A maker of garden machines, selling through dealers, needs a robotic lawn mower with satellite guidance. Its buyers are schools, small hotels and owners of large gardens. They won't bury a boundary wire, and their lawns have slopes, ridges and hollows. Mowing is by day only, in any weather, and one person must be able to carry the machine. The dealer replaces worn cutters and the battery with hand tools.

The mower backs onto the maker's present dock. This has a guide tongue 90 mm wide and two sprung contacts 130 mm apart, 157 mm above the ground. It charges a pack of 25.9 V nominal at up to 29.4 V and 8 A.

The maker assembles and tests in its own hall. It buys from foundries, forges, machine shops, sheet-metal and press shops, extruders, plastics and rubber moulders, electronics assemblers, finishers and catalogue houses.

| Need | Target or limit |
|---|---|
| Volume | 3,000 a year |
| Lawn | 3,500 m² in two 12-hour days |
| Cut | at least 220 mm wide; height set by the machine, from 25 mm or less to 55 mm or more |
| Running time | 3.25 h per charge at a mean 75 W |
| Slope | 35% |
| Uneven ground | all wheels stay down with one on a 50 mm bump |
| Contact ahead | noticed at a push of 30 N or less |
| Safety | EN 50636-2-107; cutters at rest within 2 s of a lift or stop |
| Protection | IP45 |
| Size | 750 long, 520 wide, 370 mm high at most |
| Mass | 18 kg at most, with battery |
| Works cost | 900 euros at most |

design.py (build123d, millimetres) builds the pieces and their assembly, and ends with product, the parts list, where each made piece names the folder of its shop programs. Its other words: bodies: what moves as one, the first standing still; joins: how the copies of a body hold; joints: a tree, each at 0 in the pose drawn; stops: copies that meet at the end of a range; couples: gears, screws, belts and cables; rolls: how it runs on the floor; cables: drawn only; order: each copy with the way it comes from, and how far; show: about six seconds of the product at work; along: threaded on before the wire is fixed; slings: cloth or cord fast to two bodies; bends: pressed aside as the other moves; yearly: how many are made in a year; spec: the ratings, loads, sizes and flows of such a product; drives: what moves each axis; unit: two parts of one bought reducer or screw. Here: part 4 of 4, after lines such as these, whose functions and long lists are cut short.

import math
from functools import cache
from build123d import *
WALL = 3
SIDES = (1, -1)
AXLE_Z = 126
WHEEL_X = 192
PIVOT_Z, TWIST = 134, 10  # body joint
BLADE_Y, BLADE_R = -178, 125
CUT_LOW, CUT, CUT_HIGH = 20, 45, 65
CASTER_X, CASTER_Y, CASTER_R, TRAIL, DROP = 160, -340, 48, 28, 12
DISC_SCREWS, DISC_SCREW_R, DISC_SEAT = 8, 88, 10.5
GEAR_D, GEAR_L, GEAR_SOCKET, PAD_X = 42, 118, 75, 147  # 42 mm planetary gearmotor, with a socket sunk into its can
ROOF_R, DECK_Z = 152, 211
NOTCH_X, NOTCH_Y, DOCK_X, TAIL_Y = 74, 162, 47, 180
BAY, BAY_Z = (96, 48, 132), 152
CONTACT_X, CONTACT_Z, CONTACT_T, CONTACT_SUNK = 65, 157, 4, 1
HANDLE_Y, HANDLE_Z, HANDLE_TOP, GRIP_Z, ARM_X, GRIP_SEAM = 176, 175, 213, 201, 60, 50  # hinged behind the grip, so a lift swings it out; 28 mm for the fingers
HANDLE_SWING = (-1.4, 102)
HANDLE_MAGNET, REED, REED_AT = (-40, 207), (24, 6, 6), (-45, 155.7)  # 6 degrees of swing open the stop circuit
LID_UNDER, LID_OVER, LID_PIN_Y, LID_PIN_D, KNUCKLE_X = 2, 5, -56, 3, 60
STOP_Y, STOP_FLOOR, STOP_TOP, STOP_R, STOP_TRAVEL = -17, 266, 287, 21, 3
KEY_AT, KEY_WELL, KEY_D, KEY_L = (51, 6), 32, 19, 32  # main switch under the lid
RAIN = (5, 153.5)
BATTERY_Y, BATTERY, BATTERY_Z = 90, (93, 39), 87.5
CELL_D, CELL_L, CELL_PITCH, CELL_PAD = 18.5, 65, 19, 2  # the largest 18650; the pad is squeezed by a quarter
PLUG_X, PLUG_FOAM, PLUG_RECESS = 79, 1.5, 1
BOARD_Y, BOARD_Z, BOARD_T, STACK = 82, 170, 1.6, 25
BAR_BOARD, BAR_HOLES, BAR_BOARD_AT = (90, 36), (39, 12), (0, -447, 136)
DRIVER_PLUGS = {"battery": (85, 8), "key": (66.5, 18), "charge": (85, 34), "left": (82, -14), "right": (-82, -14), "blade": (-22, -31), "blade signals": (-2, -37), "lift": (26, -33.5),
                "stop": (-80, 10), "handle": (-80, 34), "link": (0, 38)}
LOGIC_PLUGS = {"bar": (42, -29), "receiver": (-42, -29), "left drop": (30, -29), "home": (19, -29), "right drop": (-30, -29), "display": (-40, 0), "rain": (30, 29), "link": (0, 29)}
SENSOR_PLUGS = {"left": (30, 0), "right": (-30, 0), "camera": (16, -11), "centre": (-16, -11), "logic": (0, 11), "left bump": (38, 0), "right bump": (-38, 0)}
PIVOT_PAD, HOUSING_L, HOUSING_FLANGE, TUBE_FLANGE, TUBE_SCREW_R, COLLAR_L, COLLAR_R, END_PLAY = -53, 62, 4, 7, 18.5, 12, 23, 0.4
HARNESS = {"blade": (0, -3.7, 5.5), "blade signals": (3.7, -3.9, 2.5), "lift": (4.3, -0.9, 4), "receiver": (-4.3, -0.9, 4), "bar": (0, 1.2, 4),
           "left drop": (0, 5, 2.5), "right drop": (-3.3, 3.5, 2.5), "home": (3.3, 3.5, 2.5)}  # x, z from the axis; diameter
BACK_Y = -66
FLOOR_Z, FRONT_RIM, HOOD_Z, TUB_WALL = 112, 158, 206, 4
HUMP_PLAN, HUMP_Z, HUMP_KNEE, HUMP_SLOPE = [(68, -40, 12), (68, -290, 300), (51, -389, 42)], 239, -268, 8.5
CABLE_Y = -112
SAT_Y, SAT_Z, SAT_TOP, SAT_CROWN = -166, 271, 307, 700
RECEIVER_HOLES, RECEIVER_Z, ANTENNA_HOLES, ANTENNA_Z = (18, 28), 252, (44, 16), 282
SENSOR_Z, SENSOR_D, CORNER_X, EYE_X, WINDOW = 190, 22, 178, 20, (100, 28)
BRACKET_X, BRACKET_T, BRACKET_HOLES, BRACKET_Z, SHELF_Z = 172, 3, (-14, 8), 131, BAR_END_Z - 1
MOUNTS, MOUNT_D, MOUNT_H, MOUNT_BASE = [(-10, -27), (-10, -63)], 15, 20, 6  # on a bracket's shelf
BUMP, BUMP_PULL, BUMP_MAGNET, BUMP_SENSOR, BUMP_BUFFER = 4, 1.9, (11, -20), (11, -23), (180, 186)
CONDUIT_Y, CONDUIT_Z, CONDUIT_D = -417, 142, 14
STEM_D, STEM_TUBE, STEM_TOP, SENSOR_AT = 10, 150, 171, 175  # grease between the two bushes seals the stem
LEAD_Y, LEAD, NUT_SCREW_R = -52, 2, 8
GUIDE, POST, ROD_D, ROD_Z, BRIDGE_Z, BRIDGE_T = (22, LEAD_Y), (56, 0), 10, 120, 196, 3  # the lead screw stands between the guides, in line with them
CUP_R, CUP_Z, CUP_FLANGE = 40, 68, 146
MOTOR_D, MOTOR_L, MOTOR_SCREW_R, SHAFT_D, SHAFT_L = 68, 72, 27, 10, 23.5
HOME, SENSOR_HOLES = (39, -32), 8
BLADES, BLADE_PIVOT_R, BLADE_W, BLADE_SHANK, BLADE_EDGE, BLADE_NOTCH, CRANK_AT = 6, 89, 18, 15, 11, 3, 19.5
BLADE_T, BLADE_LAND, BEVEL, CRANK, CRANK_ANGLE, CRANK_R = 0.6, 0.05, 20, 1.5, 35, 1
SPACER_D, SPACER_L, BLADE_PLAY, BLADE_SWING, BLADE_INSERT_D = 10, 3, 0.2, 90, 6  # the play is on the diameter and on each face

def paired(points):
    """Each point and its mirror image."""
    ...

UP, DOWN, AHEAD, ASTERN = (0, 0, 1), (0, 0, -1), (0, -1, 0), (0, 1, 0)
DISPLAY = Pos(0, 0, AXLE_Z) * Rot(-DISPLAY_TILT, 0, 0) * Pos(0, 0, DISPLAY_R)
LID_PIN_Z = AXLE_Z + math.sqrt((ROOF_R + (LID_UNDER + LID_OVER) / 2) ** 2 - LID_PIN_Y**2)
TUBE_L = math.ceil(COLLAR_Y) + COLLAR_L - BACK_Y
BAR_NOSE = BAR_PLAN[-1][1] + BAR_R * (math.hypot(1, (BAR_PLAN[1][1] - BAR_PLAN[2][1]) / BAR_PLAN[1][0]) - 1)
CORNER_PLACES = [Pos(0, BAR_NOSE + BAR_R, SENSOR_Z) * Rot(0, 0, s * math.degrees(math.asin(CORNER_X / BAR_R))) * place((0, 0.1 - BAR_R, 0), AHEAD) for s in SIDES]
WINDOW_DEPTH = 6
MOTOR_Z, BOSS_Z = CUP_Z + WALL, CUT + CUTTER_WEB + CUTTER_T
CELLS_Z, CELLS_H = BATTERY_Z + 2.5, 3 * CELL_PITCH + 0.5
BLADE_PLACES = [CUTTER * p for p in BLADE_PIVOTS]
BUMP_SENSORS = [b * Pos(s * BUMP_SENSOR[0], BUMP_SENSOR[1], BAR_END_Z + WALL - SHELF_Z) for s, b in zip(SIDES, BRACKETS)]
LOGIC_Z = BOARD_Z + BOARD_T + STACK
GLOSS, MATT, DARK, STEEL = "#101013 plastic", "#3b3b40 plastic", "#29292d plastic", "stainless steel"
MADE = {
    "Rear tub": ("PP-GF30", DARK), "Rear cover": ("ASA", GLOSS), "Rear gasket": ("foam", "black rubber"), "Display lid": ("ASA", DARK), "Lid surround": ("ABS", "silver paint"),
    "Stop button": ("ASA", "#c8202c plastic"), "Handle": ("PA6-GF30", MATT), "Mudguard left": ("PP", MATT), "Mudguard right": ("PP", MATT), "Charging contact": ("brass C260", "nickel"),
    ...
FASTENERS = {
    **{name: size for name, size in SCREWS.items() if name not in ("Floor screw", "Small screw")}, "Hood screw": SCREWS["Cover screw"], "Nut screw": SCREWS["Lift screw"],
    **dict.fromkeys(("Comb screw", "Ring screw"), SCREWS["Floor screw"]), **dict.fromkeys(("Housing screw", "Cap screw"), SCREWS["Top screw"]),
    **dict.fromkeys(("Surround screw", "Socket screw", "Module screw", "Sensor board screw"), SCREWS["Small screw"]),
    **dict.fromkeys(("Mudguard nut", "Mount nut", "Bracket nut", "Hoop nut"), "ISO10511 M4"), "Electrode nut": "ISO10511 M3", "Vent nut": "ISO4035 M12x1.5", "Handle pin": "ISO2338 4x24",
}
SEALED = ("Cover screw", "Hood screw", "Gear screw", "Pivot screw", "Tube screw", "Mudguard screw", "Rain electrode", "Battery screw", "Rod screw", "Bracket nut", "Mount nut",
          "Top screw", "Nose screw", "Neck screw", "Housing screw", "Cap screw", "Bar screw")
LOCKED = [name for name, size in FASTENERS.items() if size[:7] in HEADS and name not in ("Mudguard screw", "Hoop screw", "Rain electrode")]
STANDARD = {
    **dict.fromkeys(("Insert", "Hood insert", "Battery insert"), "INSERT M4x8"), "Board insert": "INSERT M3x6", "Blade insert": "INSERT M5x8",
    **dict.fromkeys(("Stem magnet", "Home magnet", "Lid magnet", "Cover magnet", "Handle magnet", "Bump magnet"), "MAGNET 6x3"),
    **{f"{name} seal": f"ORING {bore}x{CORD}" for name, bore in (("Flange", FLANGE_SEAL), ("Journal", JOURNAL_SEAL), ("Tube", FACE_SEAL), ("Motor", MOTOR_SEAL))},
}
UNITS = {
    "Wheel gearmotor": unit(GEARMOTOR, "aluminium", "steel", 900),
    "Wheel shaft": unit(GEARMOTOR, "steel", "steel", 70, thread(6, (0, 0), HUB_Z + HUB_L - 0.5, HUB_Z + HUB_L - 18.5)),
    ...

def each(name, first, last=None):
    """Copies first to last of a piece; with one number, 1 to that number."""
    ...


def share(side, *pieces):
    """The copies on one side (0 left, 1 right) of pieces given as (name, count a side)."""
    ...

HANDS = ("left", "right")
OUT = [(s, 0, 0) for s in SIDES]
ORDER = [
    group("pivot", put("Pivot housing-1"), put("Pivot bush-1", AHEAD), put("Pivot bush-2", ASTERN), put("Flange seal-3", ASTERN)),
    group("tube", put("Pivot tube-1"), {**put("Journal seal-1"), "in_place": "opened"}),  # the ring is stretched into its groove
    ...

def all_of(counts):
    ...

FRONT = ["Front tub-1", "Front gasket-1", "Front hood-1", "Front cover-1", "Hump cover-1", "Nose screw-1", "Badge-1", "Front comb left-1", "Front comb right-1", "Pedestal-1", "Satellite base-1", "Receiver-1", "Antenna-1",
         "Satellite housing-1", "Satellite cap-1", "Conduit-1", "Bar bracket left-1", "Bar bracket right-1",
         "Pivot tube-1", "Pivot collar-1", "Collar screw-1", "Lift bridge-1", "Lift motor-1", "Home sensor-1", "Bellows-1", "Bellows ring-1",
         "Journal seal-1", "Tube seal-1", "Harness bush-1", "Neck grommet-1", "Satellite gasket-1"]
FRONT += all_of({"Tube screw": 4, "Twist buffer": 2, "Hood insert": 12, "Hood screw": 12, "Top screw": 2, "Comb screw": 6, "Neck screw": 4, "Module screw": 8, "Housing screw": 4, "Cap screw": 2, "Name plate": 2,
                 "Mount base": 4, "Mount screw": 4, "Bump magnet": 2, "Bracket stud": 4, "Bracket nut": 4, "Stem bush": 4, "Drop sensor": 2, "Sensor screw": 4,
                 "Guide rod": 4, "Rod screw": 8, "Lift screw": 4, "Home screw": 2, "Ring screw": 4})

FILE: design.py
SENSOR_BAR = ["Bar shell-1", "Bar gasket-1", "Bar lid-1", "Sensor window-1", "Centre transducer-1", "Camera-1", "Sensor board-1"]
SENSOR_BAR += all_of({"Bar screw": 6, "Corner transducer": 2, "Corner sleeve": 2, "Eye sleeve": 2, "Sensor board screw": 4, "Mount rubber": 4, "Mount nut": 4, "Bump sensor": 2, "Bump buffer": 2})
BODIES = {
    "rear": ["Rear tub-1"], "front": FRONT, "bar": SENSOR_BAR, "lid": ["Display lid-1", "Lid magnet-1"], "handle": ["Handle-1", "Handle magnet-1"],
    "button": ["Stop button-1", "Stop plunger-1"], "key": ["Key-1"], "lead screw": ["Lead screw-1"],
    "cup": ["Motor cup-1", "Home magnet-1", "Lead nut-1", "Blade motor-1", "Motor seal-1", "Cuff plate-1", *each("Guide bush", 4), *each("Nut screw", 2), *each("Motor screw", 4)],
    "blade": ["Blade rotor-1", "Blade boss-1", "Cutting disc-1", "Skid ring-1", "Hub plate-1", *all_of({"Blade screw": 5, "Blade insert": BLADES, "Blade spacer": BLADES, "Skid screw": BLADES})],
    **{f"swing {k}": [copy] for k, copy in enumerate(each("Blade", BLADES), 1)},
}
# The ground twists the body and lets the casters drop; on a level floor both need the mower lifted
JOINTS = [
    {"name": "twist", "type": "hinge", "on": "rear", "moves": "front", "at": [0, PIVOT_PAD, PIVOT_Z], "axis": [0, 1, 0], "range": [-TWIST, TWIST], "lifted": True},
    {"name": "lift", "type": "slide", "on": "front", "moves": "cup", "at": [0, BLADE_Y, CUP_FLANGE], "axis": [0, 0, 1], "range": [CUT_LOW - CUT, CUT_HIGH - CUT]},
    {"name": "lead screw", "type": "hinge", "on": "front", "moves": "lead screw", "at": [0, BLADE_Y + LEAD_Y, BRIDGE_Z], "axis": [0, 0, 1]},
    {"name": "blade", "type": "hinge", "on": "cup", "moves": "blade", "at": [0, BLADE_Y, MOTOR_Z], "axis": [0, 0, 1]},
    *({"name": f"swing {k}", "type": "hinge", "on": "blade", "moves": f"swing {k}", "at": list((p * Pos(0, 0, CRANK)).position), "axis": [0, 0, 1], "range": [-BLADE_SWING, BLADE_SWING], "holds_by": "load"}
      for k, p in enumerate(BLADE_PLACES, 1)),  # the disc's speed holds the blades out
    {"name": "lid", "type": "hinge", "on": "rear", "moves": "lid", "at": [0, LID_PIN_Y, LID_PIN_Z], "axis": [1, 0, 0], "range": [0, 100], "holds_by": "hand"},  # shut, it is held by two magnets
    {"name": "handle", "type": "hinge", "on": "rear", "moves": "handle", "at": [0, HANDLE_Y, HANDLE_Z], "axis": [-1, 0, 0], "range": list(HANDLE_SWING), "holds_by": ["Handle washer-1", "Handle-1"]},
    {"name": "stop", "type": "slide", "on": "rear", "moves": "button", "at": [0, STOP_Y, STOP_FLOOR], "axis": [0, 0, -1], "range": [0, STOP_TRAVEL], "holds_by": ["Stop plunger-1", "Stop switch-1"]},
    {"name": "key", "type": "hinge", "on": "rear", "moves": "key", "at": [*KEY_AT, STOP_FLOOR], "axis": [0, 0, 1], "range": [0, 90], "holds_by": ["Key-1", "Key switch-1"]},
    {"name": "bump", "type": "slide", "on": "front", "moves": "bar", "at": [0, BAR_BOARD_AT[1], SHELF_Z + MOUNT_BASE], "axis": [0, 1, 0], "range": [-BUMP_PULL, BUMP], "holds_by": ["Mount rubber-1", "Mount base-1"]},
]
JOINS = [
    ["Display-1", "Rear cover-1", "glue"],  # on a closed bead round the lead's hole
    ["Lid magnet-1", "Display lid-1", "glue"], ["Cover magnet-1", "Rear cover-1", "glue"], ["Home magnet-1", "Motor cup-1", "glue"],
    ["Stop button-1", "Stop plunger-1", "press"],  # on the stem's splines, which are drawn plain
    ["Battery lid-1", "Battery case-1", "weld"],  # ultrasonic, round the rim and round each screw post; the ridges that melt aren't drawn
    ["Battery plug-1", "Battery lid-1", "glue"], ["Plug gasket-1", "Battery lid-1", "glue"], ["Cell pad-1", "Cell block-1", "glue"], ["Handle switch-1", "Rear cover-1", "glue"], ["Handle magnet-1", "Handle-1", "glue"],
    ["Badge-1", "Hump cover-1", "glue"], ["Sensor window-1", "Bar shell-1", "glue"], ["Centre transducer-1", "Eye sleeve-1", "press"], ["Camera-1", "Eye sleeve-2", "press"],
    ["Conduit-1", "Front tub-1", "press"], ["Harness bush-1", "Pivot tube-1", "press"], ["Neck grommet-1", "Front hood-1", "press"],
]
STOPS = [
    {"joint": "lift", "at": CUT_LOW - CUT, "between": ["Guide bush-1", "Front tub-1"]}, {"joint": "lift", "at": CUT_HIGH - CUT, "between": ["Guide bush-2", "Lift bridge-1"]},
    {"joint": "twist", "at": -TWIST, "between": ["Twist buffer-1", "Rear tub-1"]}, {"joint": "twist", "at": TWIST, "between": ["Twist buffer-2", "Rear tub-1"]},
    {"joint": "lid", "at": 0, "between": ["Display lid-1", "Rear cover-1"]}, {"joint": "handle", "at": HANDLE_SWING[0], "between": ["Handle-1", "Rear cover-1"]}, {"joint": "handle", "at": HANDLE_SWING[1], "between": ["Handle-1", "Rear tub-1"]},
    {"joint": "stop", "at": STOP_TRAVEL, "between": ["Stop button-1", "Rear cover-1"]},
    {"joint": "bump", "at": BUMP, "between": ["Bump buffer-1", "Front hood-1"]}, {"joint": "bump", "at": -BUMP_PULL, "between": ["Bar shell-1", "Mount base-1"]},
    *({"joint": f"swing {k}", "at": s * BLADE_SWING, "between": [copy, "Skid ring-1"]} for k, copy in enumerate(each("Blade", BLADES), 1) for s in SIDES),
]
DRIVES = [
    {"joint": "blade", "by": ["Blade motor-1", "Blade rotor-1"], "rated": 0.5, "peak": 0.7, "speed": 14400},
    {"joint": "lift", "by": ["Lift motor-1", "Lead screw-1"], "rated": 150, "peak": 300, "speed": 2},
]
for k, (hand, s) in enumerate(zip(HANDS, SIDES)):
    n = k + 1
    BODIES[f"{hand} wheel"] = share(k, ("Wheel shaft", 1), ("Wheel hub", 1), ("Shaft washer", 1), ("Shaft screw", 1), ("Wheel disc", 2), ("Tyre", 2), ("Disc screw", DISC_SCREWS), ("Hub screw", 4), ("Hub cap", 1))
    BODIES[f"{hand} fork"] = share(k, *((name, 1) for name in ("Caster stem", "Stem clip", "Stem magnet", "Caster fork", "Stem screw", "Caster hoop", "Caster axle")), *((name, 2) for name in ("Bearing inner ring", "Axle spacer", "Axle screw", "Hoop screw", "Hoop nut")))
    BODIES[f"{hand} roller"] = share(k, ("Caster half", 2), ("Caster tyre", 1), ("Bearing outer ring", 2))
    JOINTS += [
        {"name": f"{hand} wheel", "type": "hinge", "on": "rear", "moves": f"{hand} wheel", "at": [s * WHEEL_X, 0, AXLE_Z], "axis": [1, 0, 0]},
        {"name": f"{hand} caster", "type": "turn-slide", "on": "front", "moves": f"{hand} fork", "at": [s * CASTER_X, CASTER_Y, FLOOR_Z], "axis": [0, 0, 1], "range": {"slide": [-DROP, 0], "turn": [-180, 180]}, "lifted": True, "holds_by": "load"},
        {"name": f"{hand} roller", "type": "hinge", "on": f"{hand} fork", "moves": f"{hand} roller", "at": [s * CASTER_X, CASTER_Y + TRAIL, CASTER_R], "axis": [1, 0, 0]},
    ]
    DRIVES.append({"joint": f"{hand} wheel", "by": [f"Wheel gearmotor-{n}", f"Wheel shaft-{n}"], "rated": 8, "peak": 15, "speed": 190})
    STOPS += [{"joint": f"{hand} caster.slide", "at": 0, "between": [f"Caster stem-{n}", f"Stem bush-{2 * n - 1}"]}, {"joint": f"{hand} caster.slide", "at": -DROP, "between": [f"Stem clip-{n}", f"Stem bush-{2 * n}"]}]
    JOINS += [[f"{a}-{n}", b, "press"] for a, b in (("Handle pin", "Rear tub-1"), ("Lid pin", "Lid surround-1"), ("Pivot bush", "Pivot housing-1"), ("Corner sleeve", "Bar shell-1"), ("Eye sleeve", "Sensor window-1"), ("Corner transducer", f"Corner sleeve-{n}"))]
    JOINS += [[f"{a}-{n}", b, "snap"] for a, b in (("Twist buffer", "Front tub-1"), ("Hub cap", f"Wheel disc-{2 * n - 1}"))]
    JOINS += [[f"Contact pin-{n}", f"Charging contact-{n}", "press"]]  # head and pin hold the contact in its slot; the butyl that seals the slot isn't drawn
    JOINS += [[f"{a}-{n}", b, "glue"] for a, b in (("Name plate", "Satellite housing-1"), ("Stem magnet", f"Caster stem-{n}"), ("Bump magnet", f"Bar bracket {hand}-1"), ("Bump sensor", "Bar shell-1"), ("Bump buffer", "Bar shell-1"))]
    JOINS += [[f"Caster half-{2 * n - 1}", f"Caster half-{2 * n}", "weld"]]
    for m in (2 * n - 1, 2 * n):
        JOINS += [[f"Bracket stud-{m}", f"Bar bracket {hand}-1", "press"]]  # clinched: the ribs under its head force the sheet into an undercut
        JOINS += [[f"Stem bush-{m}", "Front tub-1", "press"], [f"Guide bush-{m}", "Motor cup-1", "press"], [f"Bearing outer ring-{m}", f"Caster half-{m}", "press"], [f"Caster tyre-{n}", f"Caster half-{m}", "press"]]
# The knurled inserts are melted in
JOINS += [[copy, host, "press"] for name, count, host in (("Insert", 8, "Rear cover-1"), ("Hood insert", 12, "Front hood-1"), ("Battery insert", 4, "Rear tub-1"), ("Board insert", 4, "Rear tub-1"),
                                                           ("Blade insert", BLADES, "Cutting disc-1")) for copy in each(name, count)]


def cable(d, *stretches, finish="black rubber"):
    """A cable through (body, point, direction, point, direction, ...) stretches."""
    return {"d": d, "finish": finish, "through": [[body, list(p), list(way)] for body, *rest in stretches for p, way in zip(rest[::2], rest[1::2])]}


def plug(plugs, name, z, y=BOARD_Y):
    return (plugs[name][0], y + plugs[name][1], z)


def through_pivot(name, socket):
    """Through the hollow joint at its place in the bundle, back over it in a loop that takes up the twist, and into a socket at a board's front edge."""
    x, z, d = HARNESS[name]
    z, side, r, end = PIVOT_Z + z, math.copysign(1, socket[0]), max(3 * d + 1.5, 11), BACK_Y + TUBE_L + 1.5
    reach, top = max(abs(socket[0] - x) / 2, 3 * d + 2), socket[2] - 15 + 2.5 * d
    turn = socket[0] - 2 * side * reach
    rear = ((x, end, z), ASTERN, ((x + turn) / 2, end + r, z + r), UP, ((x + turn) / 2, end + r, top - r), UP, (turn, end, top), AHEAD, (turn, 10, top), AHEAD,
            (turn + side * reach, 10 - reach, (top + socket[2]) / 2), (side, 0, 0), (socket[0], 10, socket[2]), ASTERN, socket, ASTERN)
    return ("front", (x, BACK_Y - 8, z), ASTERN, (x, -20, z), ASTERN), ("rear", *rear)


def past_lift(x):
    """Under the lift's bridge between a guide and a post, then down behind the blade motor."""
    return (x, -280, 190), ASTERN, (x, -140, 190), ASTERN, (x * 0.4, -106, 165), DOWN


def hairpin(side, y, width, z):
    """Slack in a side bay of the rear body, so that the cover can be held 150 mm up while its leads are plugged."""
    return (side * 104, y, z), (side, 0, 0), (side * (104 + abs(width) / 2), y + width / 2, z), (0, math.copysign(1, width), 0), (side * 104, y + width, z), (-side, 0, 0)


def sag(side):
    """Slack in the sump, so that the hood can be held up while its leads are plugged."""
    y = CASTER_Y + 4 * side
    return (side * 70, y, SENSOR_AT + 3), (-side, 0, 0), (side * 36, y, 140), DOWN, (side * 16, y, 118), (-side, 0, 0), (-side * 4, y + 8, 140), UP


LOW, HIGH, BAR = BOARD_Z + 6, LOGIC_Z + 5, BAR_BOARD_AT[2] + 6
LEFT, RIGHT = OUT
POLES = tuple(zip(SIDES, ("red plastic", "black plastic")))
# Battery rail, 25.9 V, 20 A fuse: cell block - blind-mate plug and socket - driver board - key switch, which cuts off all that follows. Single cores are 1.5 mm2.
#   Charging, 29.4 V 8 A: contacts - ideal diode - switch - shunt - battery, ahead of the key. The controller reads the contacts' voltage and the current, and can end the charge.
# Drive rail, 25.9 V, 16 A: battery rail through a soft-start transistor pair and the relay. Both are held on through the stop switch, the handle's reed switch and the logic board's enable.
#   The controller reads both switches and the rail, and latches a stop. The dropped relay lays a 1.5 ohm resistor across the rail.
#   Two more of its contacts then take two of the blade motor's three leads from the bridge to the third lead, so that the shorted windings brake the cutting disc.
#   Wheel motors (3.5 A peak each) and blade motor (8 A peak): a three-phase bridge each, with a shunt that limits the current and shows a wheel that pushes or hangs free.
#   Lift motor (0.6 A peak): H-bridge, one cable with the pulse counter's leads.
# 5 V, 3 A: step-down converter on the driver board - link - logic board - display, receiver, sensor board, drop and home sensors. 3.3 V, 0.3 A: a regulator on each board.
#   The bar's transducers, camera and bump sensors plug into the sensor board; the rain electrodes go to an analogue input of the logic board, which carries the gyro and the docking coils.
# The largest plug is 15 mm across and passes the joint's bore before the slit bush closes round the bundle; the receiver's and the bar's, 11 mm, pass their holes. Ties and plugs aren't drawn
CABLES = [
    *(cable(3, ("rear", (3 * CELL_PITCH + CELL_D / 2, BATTERY_Y + s * 5, CELLS_Z + CELLS_H / 2), LEFT, (PLUG_X, BATTERY_Y + s * 5, BAY_Z - WALL - 6), UP), finish=colour) for s, colour in POLES),
    *(cable(3, ("rear", (PLUG_X + 8, BATTERY_Y + s * 4, BAY_Z + 11), LEFT, (PLUG_X + 30, BATTERY_Y + s * 4, BAY_Z + 30), UP, (PLUG_X + 18, BATTERY_Y + s * 4, BAY_Z + 44), RIGHT, plug(DRIVER_PLUGS, "battery", LOW, BOARD_Y + s * 3.6), DOWN), finish=colour)
      for s, colour in POLES),
    *(cable(3, ("rear", (KEY_AT[0], KEY_AT[1] + s * 4, STOP_FLOOR - KEY_L), DOWN, (68, KEY_AT[1] + s * 4, 218), LEFT, *hairpin(1, KEY_AT[1] + s * 4, 32 - s * 8, 218), (70 - s * 2, 70, 218), ASTERN,
                plug(DRIVER_PLUGS, "key", LOW, BOARD_Y - s * 3.6), DOWN), finish="red plastic") for s in SIDES),
    cable(3, ("rear", (CONTACT_X, TAIL_Y - 36, CONTACT_Z), AHEAD, (67, 132, 170), UP, (68, 132, 182), UP, (77, 126, 195), (1, -0.8, 0), plug(DRIVER_PLUGS, "charge", LOW, BOARD_Y + 2.5), DOWN), finish="red plastic"),
    cable(3, ("rear", (-CONTACT_X, TAIL_Y - 36, CONTACT_Z), AHEAD, (-63, 132, 167), UP, (-50, 131, 178), LEFT, (46, 131, 178), LEFT, (74, 119, 193), (1, -0.5, 0), plug(DRIVER_PLUGS, "charge", LOW, BOARD_Y - 2.5), DOWN), finish="black plastic"),
    *(cable(6, ("rear", (s * (PAD_X - GEAR_SOCKET), 0, AXLE_Z + GEAR_D / 2 - 10), UP, (s * (PAD_X - GEAR_SOCKET), 0, 175), UP, (s * 77, 34, 206), ASTERN, plug(DRIVER_PLUGS, hand, LOW), DOWN)) for hand, s in zip(HANDS, SIDES)),
    cable(3, ("rear", (0, STOP_Y, STOP_FLOOR - 22), DOWN, (-18, -12, 226), RIGHT, *hairpin(-1, -8, 30, 226), (-84, 44, 226), ASTERN, (-80, 72, 212), ASTERN, plug(DRIVER_PLUGS, "stop", LOW), DOWN), finish="red plastic"),

    cable(2.5, ("rear", (REED_AT[0] - REED[0] / 2, REED_AT[1], DECK_Z - WALL - REED[2] / 2), RIGHT, (-104, 130, 200), AHEAD, (-118, 66, 196), AHEAD, (-106, 54, 194), LEFT, (-94, 66, 192), ASTERN, (-84, 102, 190), ASTERN,
                plug(DRIVER_PLUGS, "handle", LOW), DOWN), finish="red plastic"),
    cable(3, ("rear", tuple(DISPLAY.position), DOWN, (-20, 79, 220), RIGHT, *hairpin(-1, 79, -28, 219), (-56, 56, 217), LEFT, (-42, 70, 214), ASTERN, plug(LOGIC_PLUGS, "display", HIGH), DOWN), finish="grey plastic"),
    cable(4, ("rear", plug(DRIVER_PLUGS, "link", LOW), UP, (-13, 121, 189), RIGHT, (-26, 134, 192), ASTERN, (-13, 147, 196), LEFT, (0, 134, HIGH - 1), AHEAD, plug(LOGIC_PLUGS, "link", HIGH - 1), AHEAD), finish="grey plastic"),
    *(cable(1.5, ("rear", (x, y, DECK_Z - 9), DOWN, (x + 8, y, 194 + x / 5), LEFT, (70, y, 194 + x / 5), LEFT, (96, 141, 198 + x / 5), AHEAD, (80, 128, HIGH + x / 5), RIGHT, (40, 128, HIGH + x / 5), RIGHT,
                  plug(LOGIC_PLUGS, "rain", HIGH), AHEAD), finish="blue plastic") for x, y in paired([RAIN])),
    *(cable(HARNESS[name][2], ("cup", (x, BLADE_Y + 28, MOTOR_Z + MOTOR_L - 3), UP, (x, BLADE_Y + 28, 185), UP), ("front", (x, -106, 185), DOWN, (x, -106, 160), DOWN), *through_pivot(name, plug(DRIVER_PLUGS, name, LOW)))
      for name, x in (("blade", 3), ("blade signals", 8))),
    cable(4, ("front", (0, BLADE_Y + LEAD_Y + 65, 211), ASTERN, (16, -128, 208), ASTERN, (14, -104, 170), DOWN), *through_pivot("lift", plug(DRIVER_PLUGS, "lift", LOW))),
    cable(4, ("front", (0, SAT_Y + 33, RECEIVER_Z + 4), ASTERN, (0, CABLE_Y - 14, RECEIVER_Z + 4), ASTERN, (0, CABLE_Y, HUMP_Z + 3), DOWN, (0, CABLE_Y, 229), DOWN, (-14, CABLE_Y, 216), RIGHT, (-34, -130, 216), AHEAD,
              (-34, -142, 216), AHEAD, (-21, -155, 212), LEFT, (-8, -140, 206), ASTERN, (-6, -102, 165), DOWN), *through_pivot("receiver", plug(LOGIC_PLUGS, "receiver", HIGH))),
    cable(4, ("bar", plug(SENSOR_PLUGS, "logic", CONDUIT_Z, BAR_BOARD_AT[1]), ASTERN), ("front", (0, -380, CONDUIT_Z), ASTERN, *past_lift(-37)), *through_pivot("bar", plug(LOGIC_PLUGS, "bar", HIGH))),
    *(cable(2.5, ("front", (s * (CASTER_X - 11.5), CASTER_Y, SENSOR_AT + 3), (-s, 0, 0), *sag(s), *past_lift(-42.5 + s * 1.5)), *through_pivot(f"{hand} drop", plug(LOGIC_PLUGS, f"{hand} drop", HIGH)), finish="grey plastic") for s, hand in zip(SIDES, HANDS)),
    cable(2.5, ("front", (HOME[0], BLADE_Y + HOME[1] + 7, BRIDGE_Z - 3), ASTERN, (32, -135, 191), ASTERN, (19, -104, 168), DOWN), *through_pivot("home", plug(LOGIC_PLUGS, "home", HIGH)), finish="grey plastic"),
    cable(2, ("front", (0, SAT_Y + 12, ANTENNA_Z), DOWN, (0, SAT_Y + 12, RECEIVER_Z + 8), DOWN)),
    *(cable(3, ("bar", tuple((p * Pos(0, 0, -12)).position), ASTERN, (s * 158, -438, 186), (-s, 0, 0), (s * 60, -442, 176), (-s, 0, -0.2), plug(SENSOR_PLUGS, hand, BAR, BAR_BOARD_AT[1]), DOWN)) for p, s, hand in zip(CORNER_PLACES, SIDES, HANDS)),
    *(cable(3, ("bar", (s * EYE_X, BAR_NOSE + WINDOW_DEPTH + 12, SENSOR_Z), ASTERN, (s * 18, -456, 178), DOWN, plug(SENSOR_PLUGS, name, BAR, BAR_BOARD_AT[1]), DOWN)) for s, name in zip(SIDES, ("camera", "centre"))),
    *(cable(3, ("bar", tuple((p * Pos(0, 0, 4)).position), UP, (s * 180, -410, 181), (-s * 0.7, -1, 0), (s * 140, -431, 178), (-s, 0, 0), (s * 62, -440, 166), (-s, 0, -0.2), plug(SENSOR_PLUGS, f"{hand} bump", BAR, BAR_BOARD_AT[1]), DOWN))
      for p, s, hand in zip(BUMP_SENSORS, SIDES, HANDS)),
]

product = {
    "name": "Robotic lawn mower with satellite guidance",
    "yearly": 3000,
    "pieces": {
        **{name: {"folder": name.lower().replace(" ", "_"), "material": material, "finish": finish} for name, (material, finish) in MADE.items()},
        **{name: {"bought": size + " stainless" + " with sealing ring" * (name in SEALED) + " with locking patch" * (name in LOCKED), "finish": STEEL, "material": "stainless steel 304"} for name, size in FASTENERS.items()},
        **{name: {"bought": size} for name, size in STANDARD.items()},
        "Stem clip": {"bought": "DIN6799 8", "finish": STEEL, "material": "stainless steel 304"},
        **UNITS,
    },
    "bodies": BODIES,
    "joins": JOINS,
    "joints": JOINTS,
    "stops": STOPS,
    "couples": [{"follows": "lead screw", "drive": "lift", "ratio": -360 / LEAD, "between": ["Lead screw-1", "Lead nut-1"], "unit": True}],
    "drives": DRIVES,
    "slings": [["Bellows-1", "front", "cup"]],  # its flange is clamped to the floor, and its lip rises with the cup and the cutting disc
    "bends": [["Conduit-1", "Bar shell-1"]],
    "rolls": {"along": [0, -1, 0], "wheels": [["left wheel", "Tyre-1", "Tyre-2"], ["right wheel", "Tyre-3", "Tyre-4"], ["left roller", "Caster tyre-1"], ["right roller", "Caster tyre-2"]]},
    "cables": CABLES,
    "order": ORDER,
    "show": [
        {"move": {"lid": 60}, "seconds": 0.7},
        {"move": {"lid": 0, "lift": CUT_HIGH - CUT}, "seconds": 0.7},
        {"move": {"lift": -10, "blade": 720}, "seconds": 0.8},
        {"move": {"roll": 300, "blade": 2160, "twist": 4, "right caster.slide": -10}, "seconds": 1.1, "steady": True},
        {"move": {"roll": 600, "blade": 3600, "twist": 0, "right caster.slide": 0}, "seconds": 1.1, "steady": True},
        {"move": {"roll": 600 + BUMP, "blade": 3780, "bump": BUMP}, "seconds": 0.2},
        {"move": {"roll": 540, "blade": 4500, "bump": 0, "left caster.turn": 180, "right caster.turn": -180}, "seconds": 0.7, "steady": True},
        {"move": {"roll": 300, "blade": 5580}, "seconds": 0.9, "steady": True},
        {"move": {"stop": STOP_TRAVEL, "blade": 5760}, "seconds": 0.4},
    ],
    "spec": {"size": [464, 663, 330], "grams": 15800, "volts": 25.9, "watts": 75, "ip": 45, "run_hours": 3.25},
}
